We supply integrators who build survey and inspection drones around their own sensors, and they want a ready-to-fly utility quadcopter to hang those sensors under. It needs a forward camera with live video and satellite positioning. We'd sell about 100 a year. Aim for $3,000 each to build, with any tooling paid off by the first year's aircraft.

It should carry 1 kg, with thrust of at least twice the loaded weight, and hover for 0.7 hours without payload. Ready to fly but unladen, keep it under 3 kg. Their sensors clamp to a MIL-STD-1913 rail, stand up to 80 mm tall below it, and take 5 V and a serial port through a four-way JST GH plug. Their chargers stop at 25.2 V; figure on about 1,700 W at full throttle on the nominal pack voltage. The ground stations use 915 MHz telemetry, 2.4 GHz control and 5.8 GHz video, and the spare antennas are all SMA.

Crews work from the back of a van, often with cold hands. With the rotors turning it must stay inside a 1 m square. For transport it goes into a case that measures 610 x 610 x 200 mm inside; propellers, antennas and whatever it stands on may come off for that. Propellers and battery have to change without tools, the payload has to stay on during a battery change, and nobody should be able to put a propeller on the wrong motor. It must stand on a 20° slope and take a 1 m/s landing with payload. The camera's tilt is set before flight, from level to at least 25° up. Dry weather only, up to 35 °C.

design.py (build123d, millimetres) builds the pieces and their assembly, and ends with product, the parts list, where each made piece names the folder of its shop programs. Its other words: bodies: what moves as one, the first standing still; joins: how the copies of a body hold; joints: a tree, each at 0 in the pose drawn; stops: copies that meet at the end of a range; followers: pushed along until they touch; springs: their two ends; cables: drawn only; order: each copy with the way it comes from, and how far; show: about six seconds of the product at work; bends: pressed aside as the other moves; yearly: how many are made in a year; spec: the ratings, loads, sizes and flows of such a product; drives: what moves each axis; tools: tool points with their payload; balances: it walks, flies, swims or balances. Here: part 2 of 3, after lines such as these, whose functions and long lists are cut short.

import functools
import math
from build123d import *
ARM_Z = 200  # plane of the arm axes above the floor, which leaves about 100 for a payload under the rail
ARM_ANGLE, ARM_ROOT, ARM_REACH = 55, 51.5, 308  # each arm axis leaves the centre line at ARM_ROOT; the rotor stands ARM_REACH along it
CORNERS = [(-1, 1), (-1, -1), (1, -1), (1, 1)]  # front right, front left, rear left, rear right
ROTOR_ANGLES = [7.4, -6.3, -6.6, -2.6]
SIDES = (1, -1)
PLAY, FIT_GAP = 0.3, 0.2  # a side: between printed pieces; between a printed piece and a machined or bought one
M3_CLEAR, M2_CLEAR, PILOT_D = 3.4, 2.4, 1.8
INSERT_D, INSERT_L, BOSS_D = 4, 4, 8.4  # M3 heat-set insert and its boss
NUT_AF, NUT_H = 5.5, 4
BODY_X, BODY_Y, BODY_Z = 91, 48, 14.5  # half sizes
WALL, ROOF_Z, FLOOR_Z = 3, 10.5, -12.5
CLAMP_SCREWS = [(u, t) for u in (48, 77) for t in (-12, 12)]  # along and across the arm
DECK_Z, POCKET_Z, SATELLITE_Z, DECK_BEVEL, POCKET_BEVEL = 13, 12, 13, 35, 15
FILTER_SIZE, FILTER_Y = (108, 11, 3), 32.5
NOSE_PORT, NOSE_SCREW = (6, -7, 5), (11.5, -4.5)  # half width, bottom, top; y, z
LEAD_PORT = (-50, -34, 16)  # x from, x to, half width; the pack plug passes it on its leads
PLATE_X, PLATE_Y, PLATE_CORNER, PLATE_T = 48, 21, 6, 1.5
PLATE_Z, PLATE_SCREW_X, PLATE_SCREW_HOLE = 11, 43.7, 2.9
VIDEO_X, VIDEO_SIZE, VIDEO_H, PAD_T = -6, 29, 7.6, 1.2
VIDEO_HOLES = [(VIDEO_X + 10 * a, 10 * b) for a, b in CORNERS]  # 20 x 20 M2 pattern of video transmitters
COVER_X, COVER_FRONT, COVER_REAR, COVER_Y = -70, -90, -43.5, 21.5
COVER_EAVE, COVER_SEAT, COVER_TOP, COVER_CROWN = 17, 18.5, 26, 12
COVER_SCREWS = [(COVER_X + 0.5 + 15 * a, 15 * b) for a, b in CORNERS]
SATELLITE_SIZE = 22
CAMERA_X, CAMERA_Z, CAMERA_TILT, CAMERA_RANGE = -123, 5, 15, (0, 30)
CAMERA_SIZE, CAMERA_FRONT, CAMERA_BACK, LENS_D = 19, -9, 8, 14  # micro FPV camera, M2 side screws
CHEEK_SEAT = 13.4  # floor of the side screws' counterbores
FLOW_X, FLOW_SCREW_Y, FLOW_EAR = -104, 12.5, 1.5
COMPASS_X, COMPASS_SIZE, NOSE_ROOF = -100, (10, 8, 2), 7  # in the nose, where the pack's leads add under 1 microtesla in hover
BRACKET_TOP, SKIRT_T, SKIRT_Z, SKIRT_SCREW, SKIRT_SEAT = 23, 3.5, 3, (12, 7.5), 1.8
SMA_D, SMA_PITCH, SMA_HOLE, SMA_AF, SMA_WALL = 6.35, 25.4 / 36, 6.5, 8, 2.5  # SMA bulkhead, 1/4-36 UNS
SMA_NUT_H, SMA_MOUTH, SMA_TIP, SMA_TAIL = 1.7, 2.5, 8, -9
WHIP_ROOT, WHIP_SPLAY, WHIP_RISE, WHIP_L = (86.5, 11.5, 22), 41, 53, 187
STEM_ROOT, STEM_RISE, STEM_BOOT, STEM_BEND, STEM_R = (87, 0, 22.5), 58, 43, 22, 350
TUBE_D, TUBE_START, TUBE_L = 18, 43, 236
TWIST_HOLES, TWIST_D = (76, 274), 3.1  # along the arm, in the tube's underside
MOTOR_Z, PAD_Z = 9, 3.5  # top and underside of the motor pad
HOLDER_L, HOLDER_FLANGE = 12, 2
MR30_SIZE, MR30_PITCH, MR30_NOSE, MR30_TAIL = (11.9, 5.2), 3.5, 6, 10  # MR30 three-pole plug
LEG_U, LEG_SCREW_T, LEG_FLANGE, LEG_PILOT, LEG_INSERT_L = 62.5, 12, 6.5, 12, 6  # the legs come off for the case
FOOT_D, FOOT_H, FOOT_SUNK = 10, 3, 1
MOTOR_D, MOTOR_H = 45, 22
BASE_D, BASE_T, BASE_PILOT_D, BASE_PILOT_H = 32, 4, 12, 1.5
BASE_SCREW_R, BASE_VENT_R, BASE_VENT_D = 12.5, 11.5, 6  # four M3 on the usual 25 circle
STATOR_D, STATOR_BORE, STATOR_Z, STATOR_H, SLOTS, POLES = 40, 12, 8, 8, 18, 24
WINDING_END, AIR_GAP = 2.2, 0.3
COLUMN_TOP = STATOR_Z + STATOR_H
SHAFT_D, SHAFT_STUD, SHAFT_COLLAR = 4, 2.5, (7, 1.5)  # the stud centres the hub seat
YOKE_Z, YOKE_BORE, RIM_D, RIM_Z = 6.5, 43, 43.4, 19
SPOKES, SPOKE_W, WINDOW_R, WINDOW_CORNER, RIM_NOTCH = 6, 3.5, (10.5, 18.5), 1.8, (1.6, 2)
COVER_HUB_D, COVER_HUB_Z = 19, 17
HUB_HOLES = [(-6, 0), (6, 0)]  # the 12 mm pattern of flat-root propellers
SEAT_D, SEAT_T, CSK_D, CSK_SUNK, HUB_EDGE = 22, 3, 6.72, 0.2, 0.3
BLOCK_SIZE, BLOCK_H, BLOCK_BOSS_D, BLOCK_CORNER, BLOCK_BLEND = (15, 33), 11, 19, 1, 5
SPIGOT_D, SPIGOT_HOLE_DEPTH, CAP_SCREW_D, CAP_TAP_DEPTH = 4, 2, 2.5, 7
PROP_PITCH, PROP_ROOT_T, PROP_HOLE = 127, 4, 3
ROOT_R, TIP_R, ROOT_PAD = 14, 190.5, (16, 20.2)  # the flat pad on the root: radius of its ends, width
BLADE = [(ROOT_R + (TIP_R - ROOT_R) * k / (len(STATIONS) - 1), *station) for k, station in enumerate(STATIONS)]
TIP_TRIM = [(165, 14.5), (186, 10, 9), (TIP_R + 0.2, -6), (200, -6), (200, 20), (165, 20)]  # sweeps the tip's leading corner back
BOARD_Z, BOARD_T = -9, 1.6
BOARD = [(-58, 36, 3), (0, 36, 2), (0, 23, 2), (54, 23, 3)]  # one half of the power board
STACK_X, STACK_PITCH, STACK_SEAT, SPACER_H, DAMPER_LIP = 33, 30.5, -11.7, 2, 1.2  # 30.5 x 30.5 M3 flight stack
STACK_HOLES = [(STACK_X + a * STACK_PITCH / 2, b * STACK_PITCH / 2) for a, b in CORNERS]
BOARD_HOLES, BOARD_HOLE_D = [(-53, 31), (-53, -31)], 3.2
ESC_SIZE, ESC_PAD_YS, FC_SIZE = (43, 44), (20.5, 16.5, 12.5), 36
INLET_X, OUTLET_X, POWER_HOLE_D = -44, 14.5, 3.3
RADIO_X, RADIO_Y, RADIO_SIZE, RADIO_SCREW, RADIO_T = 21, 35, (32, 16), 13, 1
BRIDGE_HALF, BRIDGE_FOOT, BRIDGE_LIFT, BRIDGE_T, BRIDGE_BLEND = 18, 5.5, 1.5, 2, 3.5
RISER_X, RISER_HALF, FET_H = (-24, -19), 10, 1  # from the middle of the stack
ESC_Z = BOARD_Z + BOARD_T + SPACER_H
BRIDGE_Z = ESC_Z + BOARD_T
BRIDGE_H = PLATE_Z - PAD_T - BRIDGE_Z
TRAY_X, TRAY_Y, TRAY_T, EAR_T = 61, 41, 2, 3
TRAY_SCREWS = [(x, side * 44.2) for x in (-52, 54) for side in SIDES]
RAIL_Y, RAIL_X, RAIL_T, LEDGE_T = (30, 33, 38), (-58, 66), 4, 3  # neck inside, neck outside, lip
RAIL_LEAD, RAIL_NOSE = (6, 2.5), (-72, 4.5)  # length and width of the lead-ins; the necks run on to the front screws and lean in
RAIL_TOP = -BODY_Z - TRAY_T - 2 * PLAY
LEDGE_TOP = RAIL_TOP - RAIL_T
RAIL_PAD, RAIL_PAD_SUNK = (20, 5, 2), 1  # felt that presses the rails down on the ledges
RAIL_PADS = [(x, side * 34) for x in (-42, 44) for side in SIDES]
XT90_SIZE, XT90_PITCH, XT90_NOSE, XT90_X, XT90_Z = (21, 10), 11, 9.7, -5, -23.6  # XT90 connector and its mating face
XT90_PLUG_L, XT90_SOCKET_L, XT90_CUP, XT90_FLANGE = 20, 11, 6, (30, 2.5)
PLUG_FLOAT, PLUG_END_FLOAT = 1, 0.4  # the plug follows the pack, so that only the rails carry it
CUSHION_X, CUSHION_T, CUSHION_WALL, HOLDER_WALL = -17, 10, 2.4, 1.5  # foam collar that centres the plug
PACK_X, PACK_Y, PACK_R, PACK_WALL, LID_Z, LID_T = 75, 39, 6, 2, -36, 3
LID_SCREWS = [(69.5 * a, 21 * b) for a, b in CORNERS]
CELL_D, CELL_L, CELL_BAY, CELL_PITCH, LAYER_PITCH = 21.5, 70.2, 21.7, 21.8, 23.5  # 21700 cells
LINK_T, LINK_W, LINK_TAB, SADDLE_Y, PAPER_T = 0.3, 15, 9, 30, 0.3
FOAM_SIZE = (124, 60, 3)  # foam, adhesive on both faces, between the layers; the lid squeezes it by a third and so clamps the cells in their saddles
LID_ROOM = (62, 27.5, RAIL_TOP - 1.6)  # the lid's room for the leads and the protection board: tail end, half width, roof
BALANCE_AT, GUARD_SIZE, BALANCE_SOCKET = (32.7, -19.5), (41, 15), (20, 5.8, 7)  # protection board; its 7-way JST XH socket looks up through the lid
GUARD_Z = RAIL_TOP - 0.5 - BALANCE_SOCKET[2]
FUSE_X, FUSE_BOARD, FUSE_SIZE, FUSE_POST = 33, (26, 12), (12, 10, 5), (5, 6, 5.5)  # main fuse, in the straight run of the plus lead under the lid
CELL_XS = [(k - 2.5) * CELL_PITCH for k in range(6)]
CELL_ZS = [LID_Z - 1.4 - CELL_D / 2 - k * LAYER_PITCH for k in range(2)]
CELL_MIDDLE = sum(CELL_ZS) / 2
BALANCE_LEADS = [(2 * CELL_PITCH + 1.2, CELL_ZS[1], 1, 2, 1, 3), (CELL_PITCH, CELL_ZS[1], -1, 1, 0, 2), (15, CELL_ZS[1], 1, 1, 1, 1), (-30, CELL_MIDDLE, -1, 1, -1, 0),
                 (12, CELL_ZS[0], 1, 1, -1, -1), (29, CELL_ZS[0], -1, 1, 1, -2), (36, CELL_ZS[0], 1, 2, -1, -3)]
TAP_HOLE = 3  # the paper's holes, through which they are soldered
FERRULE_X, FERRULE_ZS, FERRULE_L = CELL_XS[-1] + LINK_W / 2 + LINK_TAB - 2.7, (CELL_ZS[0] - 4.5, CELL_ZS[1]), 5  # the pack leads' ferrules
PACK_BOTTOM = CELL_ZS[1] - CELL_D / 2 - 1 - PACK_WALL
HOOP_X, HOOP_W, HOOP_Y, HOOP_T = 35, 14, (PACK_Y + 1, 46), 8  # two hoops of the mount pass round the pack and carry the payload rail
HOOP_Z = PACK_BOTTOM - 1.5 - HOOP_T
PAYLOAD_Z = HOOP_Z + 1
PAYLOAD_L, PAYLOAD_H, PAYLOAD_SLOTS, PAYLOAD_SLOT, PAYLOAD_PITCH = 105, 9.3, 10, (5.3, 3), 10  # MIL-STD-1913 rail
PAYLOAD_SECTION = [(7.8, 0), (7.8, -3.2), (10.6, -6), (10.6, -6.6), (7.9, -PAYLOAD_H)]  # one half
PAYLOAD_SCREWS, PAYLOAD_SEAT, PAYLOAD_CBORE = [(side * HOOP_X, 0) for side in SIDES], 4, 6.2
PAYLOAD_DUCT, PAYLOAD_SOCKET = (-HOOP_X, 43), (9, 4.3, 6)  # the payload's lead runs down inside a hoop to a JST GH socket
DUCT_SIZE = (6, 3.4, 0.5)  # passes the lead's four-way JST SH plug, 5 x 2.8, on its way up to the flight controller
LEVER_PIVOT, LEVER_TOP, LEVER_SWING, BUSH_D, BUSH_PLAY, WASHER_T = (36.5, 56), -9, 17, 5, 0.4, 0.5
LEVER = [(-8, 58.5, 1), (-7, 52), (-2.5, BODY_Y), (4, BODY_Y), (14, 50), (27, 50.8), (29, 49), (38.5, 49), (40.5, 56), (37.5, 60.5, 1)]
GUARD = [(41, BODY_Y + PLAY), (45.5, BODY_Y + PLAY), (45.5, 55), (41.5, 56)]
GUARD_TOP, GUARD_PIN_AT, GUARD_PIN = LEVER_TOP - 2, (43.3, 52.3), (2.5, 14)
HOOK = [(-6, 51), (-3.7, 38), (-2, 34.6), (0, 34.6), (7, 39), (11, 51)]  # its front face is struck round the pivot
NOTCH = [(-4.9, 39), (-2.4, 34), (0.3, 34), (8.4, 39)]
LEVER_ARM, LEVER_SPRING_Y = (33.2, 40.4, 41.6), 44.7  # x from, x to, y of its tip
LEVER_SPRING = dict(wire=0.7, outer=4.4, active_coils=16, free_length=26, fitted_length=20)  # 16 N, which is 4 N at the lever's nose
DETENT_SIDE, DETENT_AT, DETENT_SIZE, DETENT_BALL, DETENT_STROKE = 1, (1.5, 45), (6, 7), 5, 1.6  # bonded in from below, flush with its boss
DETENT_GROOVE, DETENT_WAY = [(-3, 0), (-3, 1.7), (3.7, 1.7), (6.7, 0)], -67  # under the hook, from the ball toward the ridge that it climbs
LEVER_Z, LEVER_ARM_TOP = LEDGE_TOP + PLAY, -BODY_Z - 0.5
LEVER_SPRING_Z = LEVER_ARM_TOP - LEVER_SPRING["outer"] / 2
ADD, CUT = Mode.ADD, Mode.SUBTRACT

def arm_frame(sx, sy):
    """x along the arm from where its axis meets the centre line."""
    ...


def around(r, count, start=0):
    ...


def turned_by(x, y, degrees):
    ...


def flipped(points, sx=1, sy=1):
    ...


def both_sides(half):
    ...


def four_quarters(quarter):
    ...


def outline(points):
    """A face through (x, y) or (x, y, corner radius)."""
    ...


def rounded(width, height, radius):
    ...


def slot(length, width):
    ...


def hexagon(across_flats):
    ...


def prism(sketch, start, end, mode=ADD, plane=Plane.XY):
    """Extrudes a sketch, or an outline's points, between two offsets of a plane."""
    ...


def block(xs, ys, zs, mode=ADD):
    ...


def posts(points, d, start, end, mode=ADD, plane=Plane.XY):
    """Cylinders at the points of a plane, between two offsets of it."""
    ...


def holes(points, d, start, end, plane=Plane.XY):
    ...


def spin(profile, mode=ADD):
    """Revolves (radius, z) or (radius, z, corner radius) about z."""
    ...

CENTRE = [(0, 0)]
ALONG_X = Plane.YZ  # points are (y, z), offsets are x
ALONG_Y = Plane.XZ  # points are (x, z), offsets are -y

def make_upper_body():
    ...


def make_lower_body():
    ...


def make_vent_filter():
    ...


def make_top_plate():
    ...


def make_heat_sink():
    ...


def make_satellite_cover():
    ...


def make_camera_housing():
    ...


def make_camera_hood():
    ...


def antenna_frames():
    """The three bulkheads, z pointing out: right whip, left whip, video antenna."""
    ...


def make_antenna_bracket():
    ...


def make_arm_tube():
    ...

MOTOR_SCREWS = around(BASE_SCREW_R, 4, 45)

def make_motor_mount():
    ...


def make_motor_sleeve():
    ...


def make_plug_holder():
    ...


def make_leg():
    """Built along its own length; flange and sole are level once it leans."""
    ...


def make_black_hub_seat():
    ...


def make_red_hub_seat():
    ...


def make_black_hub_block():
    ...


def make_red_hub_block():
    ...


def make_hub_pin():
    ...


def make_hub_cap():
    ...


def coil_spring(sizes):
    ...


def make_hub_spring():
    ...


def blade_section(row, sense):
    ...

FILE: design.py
def propeller(sense):
    sections = [blade_section(row, sense) for row in BLADE]
    with BuildPart() as blades:
        extrude(sections[0], amount=2 * ROOT_R, dir=(-1, 0, 0))
        loft(sections)
        loft([section.rotate(Axis.Z, 180) for section in sections])
        for end in SIDES:
            prism(flipped(TIP_TRIM, end, end * sense), -10, 10, CUT)
        with BuildSketch(Plane.XY.offset(PROP_ROOT_T / 2)):
            Circle(ROOT_PAD[0])
            Rectangle(2 * TIP_R, ROOT_PAD[1], mode=Mode.INTERSECT)
        extrude(amount=PROP_ROOT_T / 2)
        holes(CENTRE, SPIGOT_D, -1, PROP_ROOT_T + 1)
        holes(HUB_HOLES, PROP_HOLE, -1, PROP_ROOT_T + 1)
    return blades.part


def make_propeller_ccw():
    return propeller(1)


def make_propeller_cw():
    return propeller(-1)


# ---------------------------------------------------------------- power board and heat bridge
POWER_HOLES = [(x, side * XT90_PITCH / 2) for x in (INLET_X, OUTLET_X) for side in SIDES]


def make_power_board():
    with BuildPart() as board:
        prism(both_sides(BOARD), 0, BOARD_T)
        holes(STACK_HOLES + BOARD_HOLES, BOARD_HOLE_D, 0, BOARD_T)
        holes(POWER_HOLES, POWER_HOLE_D, 0, BOARD_T)
    return board.part


STACK_PATTERN = [(x - STACK_X, y) for x, y in STACK_HOLES]


def bridge_outline():
    return outline(both_sides([(BRIDGE_HALF, BRIDGE_HALF, 2), (-BRIDGE_HALF, BRIDGE_HALF, 2), (-BRIDGE_HALF, RISER_HALF, BRIDGE_BLEND), (RISER_X[0], RISER_HALF, 1)]))


def make_heat_bridge():
    between, far = BRIDGE_HALF - BRIDGE_FOOT, 2 * BRIDGE_HALF
    with BuildPart() as bridge:
        prism(bridge_outline(), 0, BRIDGE_H)
        block((RISER_X[1], far), (-far, far), (BRIDGE_LIFT + BRIDGE_T, BRIDGE_H), CUT)
        # four feet stand round the transistors; the stack screws go into them
        block((-far, far), (-between, between), (0, BRIDGE_LIFT), CUT)
        block((-between, between), (-far, far), (0, BRIDGE_LIFT), CUT)
        holes(STACK_PATTERN, 3, 0, BRIDGE_H)  # M3
    return bridge.part


# ---------------------------------------------------------------- pack mount, levers and pack
def xt90_outline(margin=0):
    """Across the connector, as (y, z); the two cut corners key it."""
    y, z = XT90_SIZE[0] / 2 + margin, XT90_SIZE[1] / 2 + margin
    return both_sides([(y, z), (-y + 2.5, z), (-y, z - 2.5)])


def cushion_outline():
    """Across the plug's foam collar, round the plug's axis; it reaches up to the body."""
    y = XT90_SIZE[0] / 2 + CUSHION_WALL
    return [(-y, -BODY_Z - XT90_Z), (-y, -XT90_SIZE[1] / 2 - CUSHION_WALL), (y, -XT90_SIZE[1] / 2 - CUSHION_WALL), (y, -BODY_Z - XT90_Z)]


def make_plug_cushion():
    with BuildPart() as foam:
        prism(cushion_outline(), 0, CUSHION_T)
        prism(xt90_outline(), 0, CUSHION_T, CUT)
    return foam.part


def rail_pad_outline():
    return rounded(*RAIL_PAD[:2], 1)


def make_rail_pad():
    with BuildPart() as felt:
        prism(rail_pad_outline(), 0, RAIL_PAD[2])
    return felt.part


def pack_guide(side):
    """A channel for the pack's rail, shut in front and flared every way at the tail."""
    under, ledge = -BODY_Z - TRAY_T, LEDGE_TOP - LEDGE_T
    inner, outer, flare = RAIL_Y[1] + PLAY, RAIL_Y[2] + PLAY, TRAY_X - RAIL_LEAD[0]
    prism(flipped([(-TRAY_X, inner), (flare, inner), (TRAY_X, inner + RAIL_LEAD[1]), (TRAY_X, TRAY_Y), (-TRAY_X, TRAY_Y)], sy=side), ledge, under)
    channel = [(RAIL_X[0], under), (RAIL_X[0], LEDGE_TOP), (flare, LEDGE_TOP), (TRAY_X, LEDGE_TOP - 1.5), (TRAY_X, under)]
    prism(channel, -side * RAIL_Y[1], -side * outer, CUT, ALONG_Y)
    prism(flipped([(flare, outer), (TRAY_X, outer), (TRAY_X, outer + 1.5)], sy=side), LEDGE_TOP - 1.5, under, CUT)
    block((HOOK[0][0] - 1.5, HOOK[-1][0] - 1), (side * RAIL_Y[2], side * TRAY_Y), (LEDGE_TOP, under), CUT)


def lever_seat(side):
    """The lever's lug with its guard; the spring's housing, which also stops the lever; the right lever's plunger boss, and a roof that keeps the hook down."""
    (px, py), top, lug = LEVER_PIVOT, -BODY_Z, LEDGE_TOP - 6
    open_stop = px + turned_by(LEVER_ARM[0] - px, LEVER_ARM[2] - py, -LEVER_SWING)[0]
    spring_floor, tail = LEVER_ARM[0] - LEVER_SPRING["fitted_length"], GUARD[1][0]
    spring_bed = LEVER_SPRING["outer"] / 2 + 0.25
    prism(flipped([(HOOP_X - HOOP_W / 2, TRAY_Y - 2), (tail, TRAY_Y - 2), (tail, py, 1), (px + 2, py + 4.4, 2), (px - 4.5, py + 4.4, 4), (HOOP_X - HOOP_W / 2, HOOP_Y[1])], sy=side), lug, LEDGE_TOP)
    prism(flipped(GUARD, sy=side), LEDGE_TOP, GUARD_TOP)
    block((GUARD[0][0], TRAY_SCREWS[-1][0] - 4.5), (side * HOOP_Y[0], side * (BODY_Y + PLAY)), (lug, top))
    holes([(px, side * py)], INSERT_D, lug, LEDGE_TOP)
    holes(flipped([GUARD_PIN_AT], sy=side), GUARD_PIN[0] + FIT_GAP, GUARD_TOP - GUARD_PIN[1], GUARD_TOP)
    block((spring_floor - 2, open_stop), (side * TRAY_Y, side * (BODY_Y + PLAY)), (LEDGE_TOP - 1.5, top))
    prism(Pos(side * LEVER_SPRING_Y, LEVER_SPRING_Z + spring_bed) * Rot(0, 0, 90) * slot(4 * spring_bed, 2 * spring_bed), spring_floor, open_stop, CUT, ALONG_X)  # the body shuts this bed
    if side == DETENT_SIDE:
        prism(flipped([(DETENT_AT[0] - 5.5, HOOP_Y[0]), (spring_floor, HOOP_Y[0]), (spring_floor, BODY_Y - 2), (DETENT_AT[0] + 3, DETENT_AT[1] + 5, 4), (DETENT_AT[0] - 5.5, DETENT_AT[1] + 5, 4)], sy=side),
              LEDGE_TOP - DETENT_SIZE[1], LEDGE_TOP)
        holes(flipped([DETENT_AT], sy=side), DETENT_SIZE[0] + FIT_GAP, LEDGE_TOP - DETENT_SIZE[1], LEDGE_TOP)
    block((HOOK[0][0] - 3, spring_floor - 2), (side * TRAY_Y, side * (BODY_Y - PLAY)), (RAIL_TOP + PLAY, top))


def plug_trough():
    """Open at the top, where the body shuts it: the plug drops in on its leads and floats there, its flange in a slot."""
    top, under, back = -BODY_Z, -BODY_Z - TRAY_T, XT90_X - XT90_PLUG_L
    half, floor = XT90_FLANGE[0] / 2 + PLUG_FLOAT, XT90_Z - XT90_SIZE[1] / 2 - CUSHION_WALL
    plug_floor, rear = XT90_Z - XT90_SIZE[1] / 2 - PLUG_FLOAT, back - PLUG_END_FLOAT - 2.5
    block((rear, XT90_X - 0.6), (-half - HOLDER_WALL, half + HOLDER_WALL), (floor - HOLDER_WALL, under))
    for side in SIDES:
        prism([(rear, under), (rear, floor - HOLDER_WALL), (LEAD_PORT[0], under)], side * (half - 2), side * (half + HOLDER_WALL), plane=ALONG_Y)
    block((back, XT90_X), (-XT90_SIZE[0] / 2 - PLUG_FLOAT, XT90_SIZE[0] / 2 + PLUG_FLOAT), (plug_floor, top), CUT)
    block((back - PLUG_END_FLOAT, back + XT90_FLANGE[1] + PLUG_END_FLOAT), (-half, half), (plug_floor, top), CUT)
    prism(Pos(0, XT90_Z) * outline(cushion_outline()), CUSHION_X, CUSHION_X + CUSHION_T, CUT, ALONG_X)
    block((LEAD_PORT[0], back), (-9.5, 9.5), (XT90_Z - 3 - PLUG_FLOAT, top), CUT)


def payload_hoops():
    (inner, outer), top = HOOP_Y, LEDGE_TOP - LEDGE_T + 1
    half = [(outer, top), (outer, HOOP_Z, 3)], [(inner, HOOP_Z + HOOP_T, 3), (inner, top)]
    for x, _ in PAYLOAD_SCREWS:
        prism([*half[0], *flipped(half[0], sx=-1)[::-1], *flipped(half[1], sx=-1)[::-1], *half[1]], x - HOOP_W / 2, x + HOOP_W / 2, plane=ALONG_X)
    for side in SIDES:
        block((TRAY_SCREWS[0][0] + 4.5, HOOP_W / 2 - HOOP_X), (side * inner, side * outer), (LEDGE_TOP - LEDGE_T, -BODY_Z))
    block((-PAYLOAD_L / 2, PAYLOAD_L / 2), (-PAYLOAD_SECTION[0][0] - FIT_GAP, PAYLOAD_SECTION[0][0] + FIT_GAP), (HOOP_Z, PAYLOAD_Z), CUT)
    holes(PAYLOAD_SCREWS, INSERT_D, PAYLOAD_Z, PAYLOAD_Z + INSERT_L + 1.5)
    length, width, depth = PAYLOAD_SOCKET
    prism(Pos(*PAYLOAD_DUCT) * rounded(HOOP_W, width + 4, 1), HOOP_Z, HOOP_Z + HOOP_T - 0.5)
    prism(Pos(*PAYLOAD_DUCT) * rounded(length + 2 * FIT_GAP, width + 2 * FIT_GAP, 0.3), HOOP_Z, HOOP_Z + depth, CUT)
    prism(Pos(*PAYLOAD_DUCT) * rounded(*DUCT_SIZE), HOOP_Z, -BODY_Z, CUT)


def make_pack_mount():
    top, under = -BODY_Z, -BODY_Z - TRAY_T
    with BuildPart() as mount:
        block((-TRAY_X, TRAY_X), (-TRAY_Y, TRAY_Y), (under, top))
        for side in SIDES:
            pack_guide(side)
            lever_seat(side)
        for x, y in TRAY_SCREWS:
            prism(flipped([(x - 6, TRAY_Y), (x + 6, TRAY_Y), (x + 4, BODY_Y, 2), (x - 4, BODY_Y, 2)], sy=math.copysign(1, y)), top - EAR_T, top)
        holes(TRAY_SCREWS, M3_CLEAR, top - EAR_T, top)
        plug_trough()
        payload_hoops()
        # beds of the felt pads, and windows that save weight
        for x, y in RAIL_PADS:
            prism(Pos(x, y) * rounded(RAIL_PAD[0] + 2 * FIT_GAP, RAIL_PAD[1] + 2 * FIT_GAP, 1), under, under + RAIL_PAD_SUNK, CUT)
        for x in (11, 39):
            prism(Pos(x, 0) * rounded(22, 54, 5), under, top, CUT)
    return mount.part


def pack_lever(side):
    """A pawl: lifting its nose draws the hook out of the pack's rail. Built round its pivot."""
    def from_pivot(points):
        return flipped([(p[0] - LEVER_PIVOT[0], p[1] - LEVER_PIVOT[1], *p[2:]) for p in points], sy=side)

    x0, x1, tip = LEVER_ARM
    with BuildPart() as lever:
        prism(from_pivot(LEVER), LEVER_Z, LEVER_TOP)
        prism(from_pivot(HOOK), LEVER_Z, RAIL_TOP)
        prism(from_pivot([(x0, tip), (x1 - 2, tip), (x1, BODY_Y), (x1, 55), (x0, 55)]), LEVER_Z, LEVER_ARM_TOP)  # takes the spring and meets the stop
        holes(CENTRE, BUSH_D + BUSH_PLAY, LEVER_Z, LEVER_TOP)
        if side == DETENT_SIDE:
            groove = Plane(Pos(*from_pivot([DETENT_AT])[0], LEVER_Z) * Rot(0, 0, side * DETENT_WAY) * ALONG_Y.location)
            prism(DETENT_GROOVE, -DETENT_BALL / 2 - 0.1, DETENT_BALL / 2 + 0.1, CUT, groove)
    return lever.part


def make_right_lever():
    return pack_lever(1)


def make_left_lever():
    return pack_lever(-1)


BUSH_L, BUSH_BORE = LEVER_TOP - LEDGE_TOP + 0.2, 3.2


def bush_outside():
    """The lead-in at its top."""
    return [(BUSH_D / 2 - 0.3, BUSH_L), (BUSH_D / 2, BUSH_L - 0.3)]


def make_lever_bush():
    with BuildPart() as bush:
        spin([(BUSH_BORE / 2, BUSH_L), *bush_outside(), (BUSH_D / 2, 0), (BUSH_BORE / 2, 0)])
    return bush.part


def make_lever_spring():
    return coil_spring(LEVER_SPRING)


def make_pack_lid():
    top = LID_Z + LID_T
    (neck_in, neck_out, lip), (nose, lean) = RAIL_Y, RAIL_NOSE
    socket_end = XT90_X + XT90_SOCKET_L
    with BuildPart() as lid:
        prism(rounded(2 * PACK_X, 2 * PACK_Y, PACK_R), LID_Z, top)
        chamfer(lid.edges().group_by(Axis.Z)[-1], 0.8)
        for side in SIDES:
            block(RAIL_X, (side * neck_in, side * neck_out), (top, RAIL_TOP))
            prism(flipped([(RAIL_X[0], neck_in), (RAIL_X[0], neck_out), (nose, neck_out - lean), (nose, neck_in - lean)], sy=side), top, RAIL_TOP)
            prism(flipped([(RAIL_X[0], neck_out), (RAIL_X[0], lip - RAIL_LEAD[1]), (RAIL_X[0] + RAIL_LEAD[0], lip), (RAIL_X[1], lip), (RAIL_X[1], neck_out)], sy=side), RAIL_TOP - RAIL_T, RAIL_TOP)
            prism(flipped(NOTCH, sy=side), RAIL_TOP - RAIL_T, RAIL_TOP, CUT)
        prism([(nose, RAIL_TOP), (nose, top + 6), (RAIL_X[0] - 3, RAIL_TOP - 1.5), (RAIL_X[0] + 3, RAIL_TOP)], -lip, lip, CUT, ALONG_Y)
        # spine: holds the XT90 socket and covers its leads
        prism([(XT90_X, top), (XT90_X, RAIL_TOP), (PACK_X - 9, RAIL_TOP, 8), (PACK_X - 1, top)], -12.6, 12.6, plane=ALONG_Y)
        block((socket_end, LID_ROOM[0] + 2), (-neck_in, neck_in), (top, RAIL_TOP))
        prism(Pos(0, XT90_Z) * outline(xt90_outline(FIT_GAP)), XT90_X, socket_end, CUT, ALONG_X)
        prism(Pos(0, XT90_Z) * slot(18, 7), socket_end, socket_end + 2, CUT, ALONG_X)
        prism([(socket_end + 2, LID_Z), (socket_end + 2, RAIL_TOP - 1.6), (PACK_X - 10.5, RAIL_TOP - 1.6, 7), (PACK_X - 3, top), (PACK_X - 3, LID_Z)], -10.5, 10.5, CUT, ALONG_Y)
        # room for the leads, and the well of the balance socket, on whose rim the protection board is bonded
        block((socket_end + 2, LID_ROOM[0]), (-LID_ROOM[1], LID_ROOM[1]), (LID_Z, LID_ROOM[2]), CUT)
        prism(Pos(*BALANCE_AT) * rounded(BALANCE_SOCKET[0] + 6, BALANCE_SOCKET[1] + 5, 2), GUARD_Z, LID_ROOM[2])
        prism(Pos(*BALANCE_AT) * rounded(BALANCE_SOCKET[0] + 2 * PLAY, BALANCE_SOCKET[1] + 2 * PLAY, 0.3), GUARD_Z, RAIL_TOP, CUT)
        # saddles for the upper cells, with ways for the balance leads
        for side in SIDES:
            block((-CELL_XS[-1] - 10.4, CELL_XS[-1] + 10.4), (side * (SADDLE_Y - 2), side * (SADDLE_Y + 2)), (LID_Z - 6, LID_Z))
        holes([(x, CELL_ZS[0] - (CELL_BAY - CELL_D) / 2) for x in CELL_XS], CELL_BAY, -CELL_L / 2, CELL_L / 2, ALONG_Y)
        for x in (CELL_PITCH, 2 * CELL_PITCH):
            block((x - 2.5, x + 2.5), (-CELL_L / 2, CELL_L / 2), (LID_Z - 6, LID_Z), CUT)
        # corner lugs locate it in the case
        for corner in CORNERS:
            x, y = PACK_X - PACK_WALL - PLAY, PACK_Y - PACK_WALL - PLAY
            prism(flipped([(x - 7, y), (x, y, PACK_R - PACK_WALL), (x, y - 7), (x - 7, y - 7)], *corner), LID_Z - 2, LID_Z)
        holes(LID_SCREWS, M3_CLEAR, LID_Z, top)
    return lid.part


def make_pack_case():
    floor, x, y = PACK_BOTTOM + PACK_WALL, PACK_X - PACK_WALL, PACK_Y - PACK_WALL
    with BuildPart() as case:
        prism(rounded(2 * PACK_X, 2 * PACK_Y, PACK_R), PACK_BOTTOM, LID_Z)
        chamfer(case.edges().group_by(Axis.Z)[0], 1.8)
        prism(rounded(2 * x, 2 * y, PACK_R - PACK_WALL), floor, LID_Z, CUT)
        # three saddles for the lower cells, and ribs that keep the block from sliding across
        for middle in (-SADDLE_Y, 0, SADDLE_Y):
            block((-x, x), (middle - 1.5, middle + 1.5), (floor, floor + 7))
        holes([(cx, CELL_ZS[1] + (CELL_BAY - CELL_D) / 2) for cx in CELL_XS], CELL_BAY, -CELL_L / 2, CELL_L / 2, ALONG_Y)
        for a, b in CORNERS:
            for zs in ((floor, CELL_MIDDLE - 6), (CELL_MIDDLE + 6, LID_Z - 3)):  # the balance leads pass between them
                block((a * CELL_XS[4] - 1, a * CELL_XS[4] + 1), (b * (CELL_L / 2 + LINK_T + PAPER_T + 0.15), b * y), zs)
        for cx, cy in LID_SCREWS:
            boss = [(abs(cx) - 4, LID_Z), (abs(cx) - 4, LID_Z - 8), (x, LID_Z - 15), (x, LID_Z)]
            prism(flipped(boss, sx=math.copysign(1, cx)), -cy - 4, -cy + 4, plane=ALONG_Y)
        holes(LID_SCREWS, INSERT_D, LID_Z - 7, LID_Z)
        # finger grooves at the tail
        for side in SIDES:
            for k in range(5):
                prism(Pos(46 + 5 * k, CELL_MIDDLE, 0) * Rot(0, 0, 90) * slot(28, 2.4), side * (PACK_Y - 0.7), side * PACK_Y, CUT, ALONG_Y)
    return case.part


def foam_outline():
    return rounded(*FOAM_SIZE[:2], 3)


def make_pack_foam():
    with BuildPart() as foam:
        prism(foam_outline(), 0, FOAM_SIZE[2])
    return foam.part

def link_outline(columns, rows, tab=0):
    """A strip over the ends of columns x rows cells, round the middle of them; a tab runs on toward +x."""
    x, y = ((columns - 1) * CELL_PITCH + LINK_W) / 2, ((rows - 1) * LAYER_PITCH + LINK_W) / 2
    return [(-x, -y, 3), (x + tab, -y, 3), (x + tab, y, 3), (-x, y, 3)]


def cell_link(*shape):
    with BuildPart() as link:
        prism(link_outline(*shape), 0, LINK_T)
    return link.part


ROW_LINK, END_LINK, TERMINAL_LINK = (4, 1), (2, 2), (2, 1, LINK_TAB)


def make_row_link():
    return cell_link(*ROW_LINK)


def make_end_link():
    return cell_link(*END_LINK)


def make_terminal_link():
    return cell_link(*TERMINAL_LINK)


def paper_outline():
    """Over all the links of a flank and past their edges, round the middle of the cells."""
    x, y = CELL_XS[-1] + LINK_W / 2 + 0.8, (LAYER_PITCH + LINK_W) / 2 + 1.2
    return [(-x, -y, 3), (x + LINK_TAB, -y, 3), (x + LINK_TAB, y, 3), (-x, y, 3)]


TAP_HOLES = [(x, z - CELL_MIDDLE) for x, z, *_ in BALANCE_LEADS]


def make_link_cover():
    with BuildPart() as paper:
        prism(paper_outline(), 0, PAPER_T)
        holes(TAP_HOLES, TAP_HOLE, 0, PAPER_T)
    return paper.part


def payload_section():
    return PAYLOAD_SECTION + flipped(PAYLOAD_SECTION, sx=-1)[::-1]


def make_payload_rail():
    with BuildPart() as rail:
        prism(payload_section(), -PAYLOAD_L / 2, PAYLOAD_L / 2, plane=ALONG_X)
        with Locations((0, 0, -PAYLOAD_H)), GridLocations(PAYLOAD_PITCH, 1, PAYLOAD_SLOTS, 1):
            Box(PAYLOAD_SLOT[0], 30, 2 * PAYLOAD_SLOT[1], mode=CUT)
        holes(PAYLOAD_SCREWS, M3_CLEAR, -PAYLOAD_H, 0)
        holes(PAYLOAD_SCREWS, PAYLOAD_CBORE, -PAYLOAD_H, -PAYLOAD_SEAT)
    return rail.part


# ---------------------------------------------------------------- bought: fasteners
def shank(d, length):
    return [(0, -length), (0.4 * d, -length), (d / 2, -length + 0.12 * d)]


@functools.cache
def button_screw(d, length):  # ISO 7380
    head, high, key = {2.5: (4.7, 1.4, 1.5), 3: (5.7, 1.65, 2)}[d]
    with BuildPart() as screw:
        spin([*shank(d, length), (d / 2, 0), (head / 2, 0), (head / 2, 0.25), (0.33 * head, high, 0.3 * head), (0, high)])
        prism(hexagon(key), high - 1.1, high, CUT)
    return screw.part


@functools.cache
def cap_screw(d, length):  # ISO 4762
    head, key = {2: (3.8, 1.5), 2.5: (4.5, 2), 3: (5.5, 2.5)}[d]
    with BuildPart() as screw:
        spin([*shank(d, length), (d / 2, 0), (head / 2, 0), (head / 2, 0.9 * d), (head / 2 - 0.1 * d, d), (0, d)])
        prism(hexagon(key), 0.45 * d, d, CUT)
    return screw.part


def countersunk_screw(length):  # ISO 10642 M3
    with BuildPart() as screw:
        spin([*shank(3, length), (1.5, 1.5 - CSK_D / 2), (CSK_D / 2, 0), (0, 0)])
        prism(hexagon(2), -1.2, 0, CUT)
    return screw.part


def tapping_screw(length):  # 2.2, pan head
    with BuildPart() as screw:
        spin([(0, -length), (0.2, -length), (1.1, -length + 1.75), (1.1, 0), (2.1, 0), (2.1, 1.8, 1), (0, 1.8)])
        block((-1.1, 1.1), (-0.25, 0.25), (0.8, 1.8), CUT)
        block((-0.25, 0.25), (-1.1, 1.1), (0.8, 1.8), CUT)
    return screw.part


def ring(bore, outside, start, end):
    with BuildPart() as part:
        posts(CENTRE, outside, start, end)
        holes(CENTRE, bore, start, end)
    return part.part


def make_locknut():  # ISO 10511 M3
    with BuildPart() as nut:
        prism(hexagon(NUT_AF), 0, 2.4)
        spin([(0, 2.4), (2.6, 2.4), (2.6, NUT_H, 0.8), (0, NUT_H)])
        holes(CENTRE, 3, 0, NUT_H)
    return nut.part


def make_guard_pin():  # ISO 2338
    r, length = GUARD_PIN[0] / 2, GUARD_PIN[1]
    with BuildPart() as pin:
        spin([(0, 0), (r - 0.25, 0), (r, 0.25), (r, length - 0.25), (r - 0.25, length), (0, length)])
    return pin.part


def make_detent_body():
    (d, length), bore = DETENT_SIZE, DETENT_BALL / 2 + 0.03
    floor = -DETENT_BALL
    with BuildPart() as body:
        spin([(0, -length), (d / 2, -length), (d / 2, -0.4), (d / 2 - 0.3, 0), (bore - 0.19, 0), (bore, -0.4), (bore, floor), (0, floor)])
    return body.part


def make_detent_ball():
    with BuildPart() as ball:
        with Locations((0, 0, DETENT_STROKE - DETENT_BALL / 2)):
            Sphere(DETENT_BALL / 2)
    return ball.part


def make_foot():
    with BuildPart() as foot:
        spin([(0, 0), (FOOT_D / 2, 0), (FOOT_D / 2 - 0.8, -FOOT_H), (0, -FOOT_H)])
    return foot.part


def make_damper():
    with BuildPart() as grommet:
        spin([(1.55, -DAMPER_LIP), (3, -DAMPER_LIP), (3, 0), (2, 0), (2, BOARD_T), (3, BOARD_T), (3, BOARD_T + DAMPER_LIP), (1.55, BOARD_T + DAMPER_LIP)])
    return grommet.part


# ---------------------------------------------------------------- bought: motor; its two ball bearings stay undrawn
TOOTH_HALF = 1.1


def make_motor_base():
    bore, column, shoulder, flange, pilot = SHAFT_D / 2 + 0.03, STATOR_BORE / 2, 7.5, BASE_D / 2, BASE_PILOT_D / 2
    with BuildPart() as base:
        spin([(bore, COLUMN_TOP), (column, COLUMN_TOP), (column, STATOR_Z), (shoulder, STATOR_Z), (shoulder, BASE_T), (flange - 0.5, BASE_T), (flange, BASE_T - 0.5),
              (flange, 0), (pilot, 0), (pilot, -BASE_PILOT_H + 0.3), (pilot - 0.3, -BASE_PILOT_H), (bore, -BASE_PILOT_H)])
        holes(MOTOR_SCREWS, 3, 0, BASE_T)  # M3
        holes(around(BASE_VENT_R, 4)[1:], BASE_VENT_D, 0, BASE_T)
        prism(Pos(flange, 0) * rounded(10, 8, 2), 0, BASE_T, CUT)  # the leads leave here
    return base.part


def make_motor_shaft():
    r, collar, under, top = SHAFT_D / 2, SHAFT_COLLAR[0] / 2, -BASE_PILOT_H - 0.05, MOTOR_H + SHAFT_STUD
    with BuildPart() as shaft:
        spin([(0, under - SHAFT_COLLAR[1]), (collar, under - SHAFT_COLLAR[1]), (collar, under), (r, under), (r, MOTOR_H), (r - 0.01, MOTOR_H), (r - 0.01, top - 0.3), (r - 0.3, top), (0, top)])
    return shaft.part


def make_rotor_yoke():
    r = MOTOR_D / 2
    with BuildPart() as yoke:
        spin([(RIM_D / 2, MOTOR_H), (RIM_D / 2, RIM_Z), (YOKE_BORE / 2, RIM_Z), (YOKE_BORE / 2, YOKE_Z), (r, YOKE_Z), (r, MOTOR_H - 0.2), (r - 0.2, MOTOR_H)])
    return yoke.part


def make_rotor_cover():
    bore, hub, rim = SHAFT_D / 2, COVER_HUB_D / 2, RIM_D / 2
    apex, half = SPOKE_W / 2 / math.sin(math.pi / SPOKES), math.pi / SPOKES
    with BuildSketch() as window:
        Circle(WINDOW_R[1])
        Circle(WINDOW_R[0], mode=CUT)
        Polygon((apex, 0), (apex + 30, -30 * math.tan(half)), (apex + 30, 30 * math.tan(half)), align=None, mode=Mode.INTERSECT)
        fillet(window.vertices(), WINDOW_CORNER)
    with BuildPart() as cover:
        spin([(bore, COLUMN_TOP), (bore + 0.8, COLUMN_TOP), (bore + 0.8, COVER_HUB_Z), (hub, COVER_HUB_Z), (hub, RIM_Z), (rim, RIM_Z), (rim, MOTOR_H - 0.5), (rim - 0.5, MOTOR_H), (bore, MOTOR_H)])
        for k in range(SPOKES):
            prism(Rot(0, 0, 360 * k / SPOKES + 90) * window.sketch, COLUMN_TOP, MOTOR_H, CUT)
        with Locations((0, 0, MOTOR_H)), PolarLocations(rim, 2 * SPOKES, 90 / SPOKES):
            Box(2 * (rim - WINDOW_R[1] + 0.5), RIM_NOTCH[0], 2 * RIM_NOTCH[1], mode=CUT)
        holes(HUB_HOLES, 3, COLUMN_TOP, MOTOR_H)  # M3
    return cover.part


def make_stator_core():
    r = STATOR_D / 2
    with BuildPart() as core:
        with BuildSketch(Plane.XY.offset(STATOR_Z)):
            Circle(10)
            with PolarLocations(0, SLOTS):
                Polygon((9, -TOOTH_HALF), (r - 1.3, -TOOTH_HALF), (r - 0.9, -2.6), (r + 1, -2.8), (r + 1, 2.8), (r - 0.9, 2.6), (r - 1.3, TOOTH_HALF), (9, TOOTH_HALF), align=None)
            Circle(r, mode=Mode.INTERSECT)
            Circle(STATOR_BORE / 2, mode=CUT)
        extrude(amount=STATOR_H)
    return core.part


def make_stator_winding():
    inner, outer = 10.6, STATOR_D / 2 - 1.5
    with BuildPart() as coil:
        loft([ALONG_X.offset(r) * Pos(0, STATOR_Z + STATOR_H / 2) * outline(four_quarters([(half, STATOR_H / 2 + WINDING_END - 1), (half - 1, STATOR_H / 2 + WINDING_END)])) for r, half in ((inner, 1.7), (outer, 3))])
        block((0, outer), (-TOOTH_HALF, TOOTH_HALF), (STATOR_Z, COLUMN_TOP), CUT)
    with BuildPart() as winding:
        with PolarLocations(0, SLOTS):
            add(coil.part)
        spin([(9, STATOR_Z - 1.9), (11.4, STATOR_Z - 1.9), (11.4, STATOR_Z - 0.5), (9, STATOR_Z - 0.5)])  # the runs from coil to coil
    return winding.part


def make_magnet_ring():  # the magnets are drawn as one ring
    bore, outside = STATOR_D / 2 + AIR_GAP, YOKE_BORE / 2
    with BuildPart() as magnets:
        spin([(bore, STATOR_Z - 0.5), (outside, STATOR_Z - 0.5), (outside, RIM_Z - 2.5), (bore, RIM_Z - 2.5)])
        with PolarLocations(bore, POLES):
            Box(2 * (outside - bore) - 0.6, 0.9, 2 * MOTOR_H, mode=CUT)
    return magnets.part


# ---------------------------------------------------------------- bought: electronics and plugs
def make_speed_controller():
    x, y = ESC_SIZE[0] / 2, ESC_SIZE[1] / 2
    with BuildPart() as esc:
        prism(rounded(*ESC_SIZE, 1), 0, BOARD_T)
        holes(STACK_PATTERN, BOARD_HOLE_D, 0, BOARD_T)
        with Locations((0, 0, BOARD_T / 2)), GridLocations(7, 6.5, 3, 4):
            Box(6, 5, BOARD_T + 2 * FET_H)  # transistors, on both faces
        for a, b in CORNERS:
            for pad in ESC_PAD_YS:
                block((a * (x - 1.6), a * x), (b * pad - 1.4, b * pad + 1.4), (BOARD_T, BOARD_T + 1.2))
        block((-9, 0), (-y, -y + 3.5), (BOARD_T, BOARD_T + 2.9))  # signal socket
        holes([(hx - STACK_X, hy) for hx, hy in POWER_HOLES[2:]], POWER_HOLE_D, 0, BOARD_T)  # in its battery pads
    return esc.part


def make_supply_post():
    with BuildPart() as post:
        posts(CENTRE, POWER_HOLE_D - 0.2, BOARD_Z - 0.8, BRIDGE_Z + 0.3)
    return post.part


def gap_pad(xs, half, thickness):
    with BuildPart() as pad:
        block(xs, (-half, half), (-thickness, 0))
    return pad.part


def make_flight_controller():
    half = FC_SIZE / 2
    with BuildPart() as controller:
        prism(rounded(FC_SIZE, FC_SIZE, 2), 0, BOARD_T)
        holes(STACK_PATTERN, 4, 0, BOARD_T)
        block((-9, 5), (-7, 7), (BOARD_T, BOARD_T + 1.4))  # processor
        block((8, 11), (-7, -4), (BOARD_T, BOARD_T + 1))  # gyros and accelerometers
        block((8, 10.5), (3, 5.5), (BOARD_T, BOARD_T + 1))  # barometer
        for x, side in ((-6, 1), (-6, -1), (6, 1), (6, -1)):
            block((x - 5, x + 5), (side * (half - 4.2), side * half), (BOARD_T, BOARD_T + 2.9))  # sockets
        prism(Pos(4 - half, 0) * Rot(0, 0, 90) * slot(9, 3.2), BOARD_T, BOARD_T + 5)  # USB-C, upright under the top plate
    return controller.part


def make_video_transmitter():
    pattern = [(x - VIDEO_X, y) for x, y in VIDEO_HOLES]
    with BuildPart() as transmitter:
        prism(rounded(VIDEO_SIZE, VIDEO_SIZE, 2), -VIDEO_H, -PAD_T)
        posts(pattern, 4, -PAD_T, 0)
        holes(pattern, 2.2, -VIDEO_H, 0)
        with Locations((0, 0, -VIDEO_H)), GridLocations(1, 2.4, 1, 6):
            Box(VIDEO_SIZE - 6, 1.2, 1.6, mode=CUT)
    return transmitter.part


def make_thermal_pad():
    with BuildPart() as pad:
        prism(rounded(VIDEO_SIZE - 2, 15, 1), -PAD_T, 0)
    return pad.part


def radio_module(can_height):
    with BuildPart() as module:
        prism(rounded(*RADIO_SIZE, 1.5), 0, RADIO_T)
        holes([(side * RADIO_SCREW, 0) for side in SIDES], M2_CLEAR, 0, RADIO_T)
        block((-9, 9), (-7, 7), (RADIO_T, RADIO_T + can_height))
    return module.part


def make_satellite_module():
    with BuildPart() as module:
        prism(rounded(SATELLITE_SIZE - 2, SATELLITE_SIZE - 2, 1), 0, 2)
        prism(rounded(SATELLITE_SIZE, SATELLITE_SIZE, 1), 2, 3)
        prism(rounded(15, 15, 1.5), 3, 7)  # patch antenna
    return module.part


def make_compass():
    with BuildPart() as compass:
        prism(rounded(*COMPASS_SIZE[:2], 1), -1, 0)
        block((-1.5, 1.5), (-1.5, 1.5), (-COMPASS_SIZE[2], -1))
    return compass.part


def make_payload_socket():
    length, width, depth = PAYLOAD_SOCKET
    with BuildPart() as socket:
        prism(rounded(length, width, 0.3), 0, depth)
        block((-3.2, 3.2), (-1.5, 1.2), (0, 3.5), CUT)
    return socket.part


def make_flow_sensor():
    with BuildPart() as sensor:
        prism(rounded(15, 19, 2), -6.5, 0)
        prism(Rot(0, 0, 90) * slot(2 * FLOW_SCREW_Y + 5.5, 5.5), -FLOW_EAR, 0)
        holes([(0, side * FLOW_SCREW_Y) for side in SIDES], M2_CLEAR, -FLOW_EAR, 0)
        holes([(0, -4)], 6, -6.5, -5.5)  # flow lens
        holes([(-2.5, 4.5), (2.5, 4.5)], 3, -6.5, -6)  # range finder
    return sensor.part


def make_camera():
    with BuildPart() as camera:
        prism(rounded(CAMERA_SIZE, CAMERA_SIZE, 1.5), CAMERA_FRONT, CAMERA_BACK, plane=ALONG_X)
        lens = outline([(CAMERA_FRONT, 0), (CAMERA_FRONT, LENS_D / 2), (-17, LENS_D / 2, 0.6), (-17, 5.2), (-19.4, 2.2, 3), (-19.4, 0)])
        revolve(lens, Axis.X)
        for side in SIDES:
            holes(CENTRE, 2, side * (CAMERA_SIZE / 2 - 4.5), side * CAMERA_SIZE / 2, ALONG_Y)
    return camera.part


def make_arm_plug():
    pins = [(k * MR30_PITCH, 0) for k in (-1, 0, 1)]
    with BuildPart() as plug:
        prism(rounded(*MR30_SIZE, 2), 0, HOLDER_L)
        prism(mr30_nose(), 0, MR30_NOSE + 0.2, CUT)
        posts(pins, 2, 0.5, HOLDER_L + 3)
    return plug.part


def mr30_nose():
    """Its one square end keys the plug."""
    x, y = MR30_SIZE[0] / 2 - 0.7, MR30_SIZE[1] / 2 - 0.7
    return outline([(-x, -y, 1.8), (x, -y, 0.9), (x, y, 0.9), (-x, y, 1.8)])


def make_arm_socket():
    pins = [(k * MR30_PITCH, 0) for k in (-1, 0, 1)]
    with BuildPart() as socket:
        prism(rounded(*MR30_SIZE, 2), 3 - MR30_TAIL, 0)
        prism(mr30_nose(), 0, MR30_NOSE)
        holes(pins, 2, 0, MR30_NOSE)
        posts(pins, 2.4, -MR30_TAIL, 3 - MR30_TAIL)
    return socket.part


XT90_PINS = [(side * XT90_PITCH / 2, 0) for side in SIDES]


def make_pack_plug():
    with BuildPart() as plug:
        prism(xt90_outline(), -XT90_PLUG_L, 0, plane=ALONG_X)
        prism(rounded(XT90_FLANGE[0], XT90_SIZE[1], 2), -XT90_PLUG_L, XT90_FLANGE[1] - XT90_PLUG_L, plane=ALONG_X)
        prism(xt90_outline(-1.1), -XT90_NOSE - 0.5, 0, CUT, ALONG_X)
        posts(XT90_PINS, 4.5, -XT90_NOSE - 0.5, -0.5, plane=ALONG_X)
        posts(XT90_PINS, 6, -XT90_PLUG_L - XT90_CUP, -XT90_PLUG_L, plane=ALONG_X)
    return plug.part


def make_pack_socket():
    with BuildPart() as socket:
        prism(xt90_outline(), 0, XT90_SOCKET_L, plane=ALONG_X)
        prism(xt90_outline(-1.3), -XT90_NOSE, 0, plane=ALONG_X)
        chamfer(socket.edges().group_by(Axis.X)[0], 0.7)
        holes(XT90_PINS, 4.55, -XT90_NOSE, 0, ALONG_X)
        posts(XT90_PINS, 6, XT90_SOCKET_L, XT90_SOCKET_L + XT90_CUP, plane=ALONG_X)
    return socket.part


def make_cell():
    r, end = CELL_D / 2, CELL_L / 2
    with BuildPart() as cell:
        spin([(0, -end), (r, -end, 0.8), (r, end - 0.3, 0.8), (7, end - 0.3), (7, end - 1), (4.5, end - 1), (4.5, end), (0, end)])
    return cell.part


def make_lead_ferrule():
    with BuildPart() as ferrule:
        spin([(0, 0), (2.6, 0), (2.6, 0.6), (2.1, 0.6), (2.1, FERRULE_L), (1.5, FERRULE_L), (1.5, 0.6), (0, 0.6)])
    return ferrule.part


def make_pack_protection():
    length, width, height = BALANCE_SOCKET
    with BuildPart() as guard:
        prism(rounded(*GUARD_SIZE, 1), -BOARD_T, 0)
        prism(rounded(length, width, 0.3), 0, height)
        prism(rounded(length - 1.6, width - 1.6, 0.3), 1.5, height, CUT)
        with Locations((0, -5, -BOARD_T)), GridLocations(5, 1, len(BALANCE_LEADS), 1):
            Box(3.2, 2.5, 1, align=(Align.CENTER, Align.CENTER, Align.MAX))  # a fuse for each tap
    return guard.part


def make_main_fuse():
    """Hangs from the lid's roof on its board; a lead is soldered to the post at each end."""
    end, (length, width, height) = FUSE_BOARD[0] / 2, FUSE_POST
    with BuildPart() as fuse:
        prism(rounded(*FUSE_BOARD, 1), -BOARD_T, 0)
        prism(rounded(*FUSE_SIZE[:2], 0.5), -BOARD_T - FUSE_SIZE[2], -BOARD_T)
        for side in SIDES:
            block((side * (end - length), side * end), (-width / 2, width / 2), (-BOARD_T - height, -BOARD_T))
    return fuse.part


# ---------------------------------------------------------------- bought: antennas
def make_sma_jack():
    with BuildPart() as jack:
        posts(CENTRE, SMA_D, -SMA_WALL, SMA_TIP)
        prism(hexagon(SMA_AF), -SMA_WALL - 1.7, -SMA_WALL)
        posts(CENTRE, 3.2, SMA_TAIL, -SMA_WALL)
        holes(CENTRE, 4.6, SMA_TIP - 2, SMA_TIP)
    return jack.part


def sma_hexagon(start, end):
    with BuildPart() as nut:
        prism(hexagon(SMA_AF), start, end)
        holes(CENTRE, SMA_D, start, min(end, SMA_TIP))
    return nut.part


def make_whip_antenna():
    with BuildPart() as whip:
        spin([(SMA_D / 2, SMA_MOUTH), (4.8, SMA_MOUTH), (4.8, 48, 30), (2.8, 61), (1.5, 62), (1.5, WHIP_L - 22), (2.5, WHIP_L - 20), (2.5, WHIP_L, 2.2), (0, WHIP_L), (0, SMA_TIP), (SMA_D / 2, SMA_TIP)])
    return whip.part


STEM_NUT = 12


def make_video_antenna():
    head = outline([(0, -2), (4, -2), (13.5, 3, 3), (13.5, 16, 5), (0, 18)])
    at_head = Pos(-STEM_R, 0, STEM_BOOT) * Rot(0, -STEM_BEND, 0) * Pos(STEM_R, 0, 0)
    with BuildPart() as antenna:
        spin([(0, STEM_NUT), (3, STEM_NUT), (3, STEM_BOOT - 2), (2, STEM_BOOT), (0, STEM_BOOT)])
        with BuildSketch(Plane.XY.offset(STEM_BOOT)):
            Circle(2)
        revolve(axis=Axis((-STEM_R, 0, STEM_BOOT), (0, -1, 0)), revolution_arc=STEM_BEND)
        revolve(at_head * (Plane.XZ * head), Axis.Z.located(at_head))
    return antenna.part


# ---------------------------------------------------------------- where things stand
AIRFRAME = Pos(0, 0, ARM_Z)
FLIP = Rot(180, 0, 0)
TO_X, TO_Y, FROM_X, FROM_Y = Rot(0, 90, 0), Rot(-90, 0, 0), Rot(0, -90, 0), Rot(90, 0, 0)  # turn a part's z axis to +x, +y, -x, -y
ACROSS = {1: TO_Y, -1: FROM_Y}
ARMS = [AIRFRAME * arm_frame(*corner) for corner in CORNERS]
MOUNTS = [arm * Pos(ARM_REACH, 0, 0) for arm in ARMS]
MOTORS = [mount * Pos(0, 0, MOTOR_Z) for mount in MOUNTS]
ROTORS = [Location(motor.position, (0, 0, angle)) for motor, angle in zip(MOTORS, ROTOR_ANGLES)]
SEATS = [rotor * Pos(0, 0, MOTOR_H) for rotor in ROTORS]
BLOCKS = [seat * Pos(0, 0, SEAT_T) for seat in SEATS]
PROPS = [hub * Pos(0, 0, BLOCK_H) for hub in BLOCKS]
CAPS = [prop * Pos(0, 0, PROP_ROOT_T) for prop in PROPS]
PLUG_US = (TUBE_START - HOLDER_FLANGE, TUBE_START + TUBE_L + HOLDER_FLANGE)  # a plug faces out of each end of a tube
PLUGS = [arm * Pos(u, 0, 0) * Rot(0, 0, turn) * ALONG_X.location for arm in ARMS for u, turn in zip(PLUG_US, (0, 180))]
LEGS = [arm * Pos(LEG_U, 0, -BODY_Z) for arm in ARMS]
CAMERA = AIRFRAME * Pos(CAMERA_X, 0, CAMERA_Z) * Rot(0, CAMERA_TILT, 0)
ANTENNAS = [AIRFRAME * frame for frame in antenna_frames()]
PIVOTS = [AIRFRAME * Pos(LEVER_PIVOT[0], side * LEVER_PIVOT[1]) for side in SIDES]
XT90 = AIRFRAME * Pos(XT90_X, 0, XT90_Z)
DETENT = AIRFRAME * Pos(DETENT_AT[0], DETENT_SIDE * DETENT_AT[1], LEDGE_TOP)
# Six pairs of cells in series: forward along the upper layer, then back along the lower. Each: x, z, the side of its plus end.
CELLS = [(x, z, (-1) ** (k // 2 + layer)) for layer, z in enumerate(CELL_ZS) for k, x in enumerate(CELL_XS)]
ROW_LINKS = [(x, z, side) for z in CELL_ZS for x, side in ((CELL_PITCH, -1), (-CELL_PITCH, 1))]
END_LINK_AT, TERMINALS = (-2 * CELL_PITCH, CELL_MIDDLE, -1), [(2 * CELL_PITCH, z, 1) for z in CELL_ZS]


def at(x, y, z):
    return AIRFRAME * Pos(x, y, z)


def on_cells(x, z, side):
    return at(x, side * CELL_L / 2, z) * ACROSS[side]


if __name__ == "__main__":
    tube, mount, holder, leg, foot = make_arm_tube(), make_motor_mount(), make_plug_holder(), make_leg(), make_foot()
    base, shaft, yoke, cover = make_motor_base(), make_motor_shaft(), make_rotor_yoke(), make_rotor_cover()
    core, winding, magnets, sleeve = make_stator_core(), make_stator_winding(), make_magnet_ring(), make_motor_sleeve()
    black_seat, red_seat, black_block, red_block = make_black_hub_seat(), make_red_hub_seat(), make_black_hub_block(), make_red_hub_block()
    pin, cap, hub_spring = make_hub_pin(), make_hub_cap(), make_hub_spring()
    ccw, cw, arm_plug, arm_socket = make_propeller_ccw(), make_propeller_cw(), make_arm_plug(), make_arm_socket()
    insert, locknut, seat_screw = ring(3, INSERT_D, -INSERT_L, 0), make_locknut(), countersunk_screw(8)
    vent_filter, bush, lever_spring, damper = make_vent_filter(), make_lever_bush(), make_lever_spring(), make_damper()
    spacer, supply_post, wave_washer = ring(3.2, 6, 0, SPACER_H), make_supply_post(), ring(2.2, 5, 0, 0.5)
    detent_body, detent_ball, guard_pin, rail_pad = make_detent_body(), make_detent_ball(), make_guard_pin(), make_rail_pad()
    flow_screw, insulator, link_cover = tapping_screw(6.5), ring(11, CELL_D - 1.7, -0.3, 0), make_link_cover()
    jack, sma_nut, whip = make_sma_jack(), sma_hexagon(0, SMA_NUT_H), make_whip_antenna()
    cell, row_link, terminal_link = make_cell(), make_row_link(), make_terminal_link()

    assembly = Compound(children=[
        AIRFRAME * make_lower_body(),  # Lower body-1
        AIRFRAME * make_upper_body(),  # Upper body-1
        *[arm * Pos(u, t, BODY_Z) * button_screw(3, 30) for arm in ARMS for u, t in CLAMP_SCREWS],  # Clamp screw
        *[arm * Pos(u, t, -BODY_Z + NUT_H) * FLIP * locknut for arm in ARMS for u, t in CLAMP_SCREWS],  # Clamp nut
        *[arm * Pos(TWIST_HOLES[0], 0, -BODY_Z) * FLIP * insert for arm in ARMS],  # Root insert
        *[arm * Pos(TWIST_HOLES[0], 0, -BODY_Z) * FLIP * button_screw(3, 8) for arm in ARMS],  # Root screw
        *[at(0, side * FILTER_Y, ROOF_Z - FILTER_SIZE[2]) * vent_filter for side in SIDES],  # Vent filter
        at(0, 0, PLATE_Z) * make_top_plate(),  # Top plate-1
        at(PLATE_SCREW_X, 0, PLATE_Z) * ring(2.5, 3.5, -INSERT_L, 0),  # Plate insert-1
        at(PLATE_SCREW_X, 0, PLATE_Z + PLATE_T) * button_screw(2.5, 6),  # Plate screw-1
        at(0, 0, PLATE_Z + PLATE_T) * make_heat_sink(),  # Heat sink-1
        at(VIDEO_X, 0, PLATE_Z) * make_thermal_pad(),  # Thermal pad-1
        at(VIDEO_X, 0, PLATE_Z) * make_video_transmitter(),  # Video transmitter-1
        *[at(x, y, PLATE_Z - VIDEO_H) * FLIP * cap_screw(2, 12) for x, y in VIDEO_HOLES],  # Video screw
        at(COVER_X, 0, SATELLITE_Z) * make_satellite_module(),  # Satellite module-1
        AIRFRAME * make_satellite_cover(),  # Satellite cover-1
        *[at(x, y, BODY_Z) * insert for x, y in COVER_SCREWS],  # Cover insert
        *[at(x, y, COVER_SEAT) * button_screw(3, 8) for x, y in COVER_SCREWS],  # Cover screw
        AIRFRAME * make_camera_housing(),  # Camera housing-1
        *[at(-BODY_X, side * NOSE_SCREW[0], NOSE_SCREW[1]) * TO_X * insert for side in SIDES],  # Nose insert
        *[at(-BODY_X + WALL, side * NOSE_SCREW[0], NOSE_SCREW[1]) * TO_X * button_screw(3, 8) for side in SIDES],  # Nose screw
        CAMERA * make_camera_hood(),  # Camera hood-1
        CAMERA * make_camera(),  # Camera-1
        *[CAMERA * Pos(0, side * CHEEK_SEAT, 0) * ACROSS[side] * wave_washer for side in SIDES],  # Tilt washer
        *[CAMERA * Pos(0, side * (CHEEK_SEAT + 0.5), 0) * ACROSS[side] * cap_screw(2, 8) for side in SIDES],  # Tilt screw
        at(COMPASS_X, 0, NOSE_ROOF) * make_compass(),  # Compass-1
        at(FLOW_X, 0, -BODY_Z) * make_flow_sensor(),  # Flow sensor-1
        *[at(FLOW_X, side * FLOW_SCREW_Y, -BODY_Z - FLOW_EAR) * FLIP * flow_screw for side in SIDES],  # Flow screw
        AIRFRAME * make_antenna_bracket(),  # Antenna bracket-1
        *[at(BODY_X - SKIRT_T, side * SKIRT_SCREW[0], SKIRT_SCREW[1]) * TO_X * insert for side in SIDES],  # Tail insert
        *[at(BODY_X - SKIRT_T + SKIRT_SEAT, side * SKIRT_SCREW[0], SKIRT_SCREW[1]) * TO_X * button_screw(3, 6) for side in SIDES],  # Tail screw
        *[place * jack for place in ANTENNAS],  # Antenna jack
        *[place * sma_nut for place in ANTENNAS],  # Jack nut
        ANTENNAS[0] * whip,  # Whip antenna-1
        ANTENNAS[1] * whip,  # Control whip-1
        ANTENNAS[2] * sma_hexagon(SMA_MOUTH, STEM_NUT),  # Video antenna plug-1
        ANTENNAS[2] * make_video_antenna(),  # Video antenna-1
        at(0, 0, BOARD_Z) * make_power_board(),  # Power board-1
        *[at(x, y, BOARD_Z) * insert for x, y in BOARD_HOLES],  # Board insert
        *[at(x, y, BOARD_Z + BOARD_T) * button_screw(3, 5) for x, y in BOARD_HOLES],  # Board screw
        *[at(x, y, BOARD_Z + BOARD_T) * spacer for x, y in STACK_HOLES],  # Stack spacer
        at(STACK_X, 0, ESC_Z) * make_speed_controller(),  # Speed controller-1
        *[at(x, y, 0) * supply_post for x, y in POWER_HOLES[2:]],  # Supply post
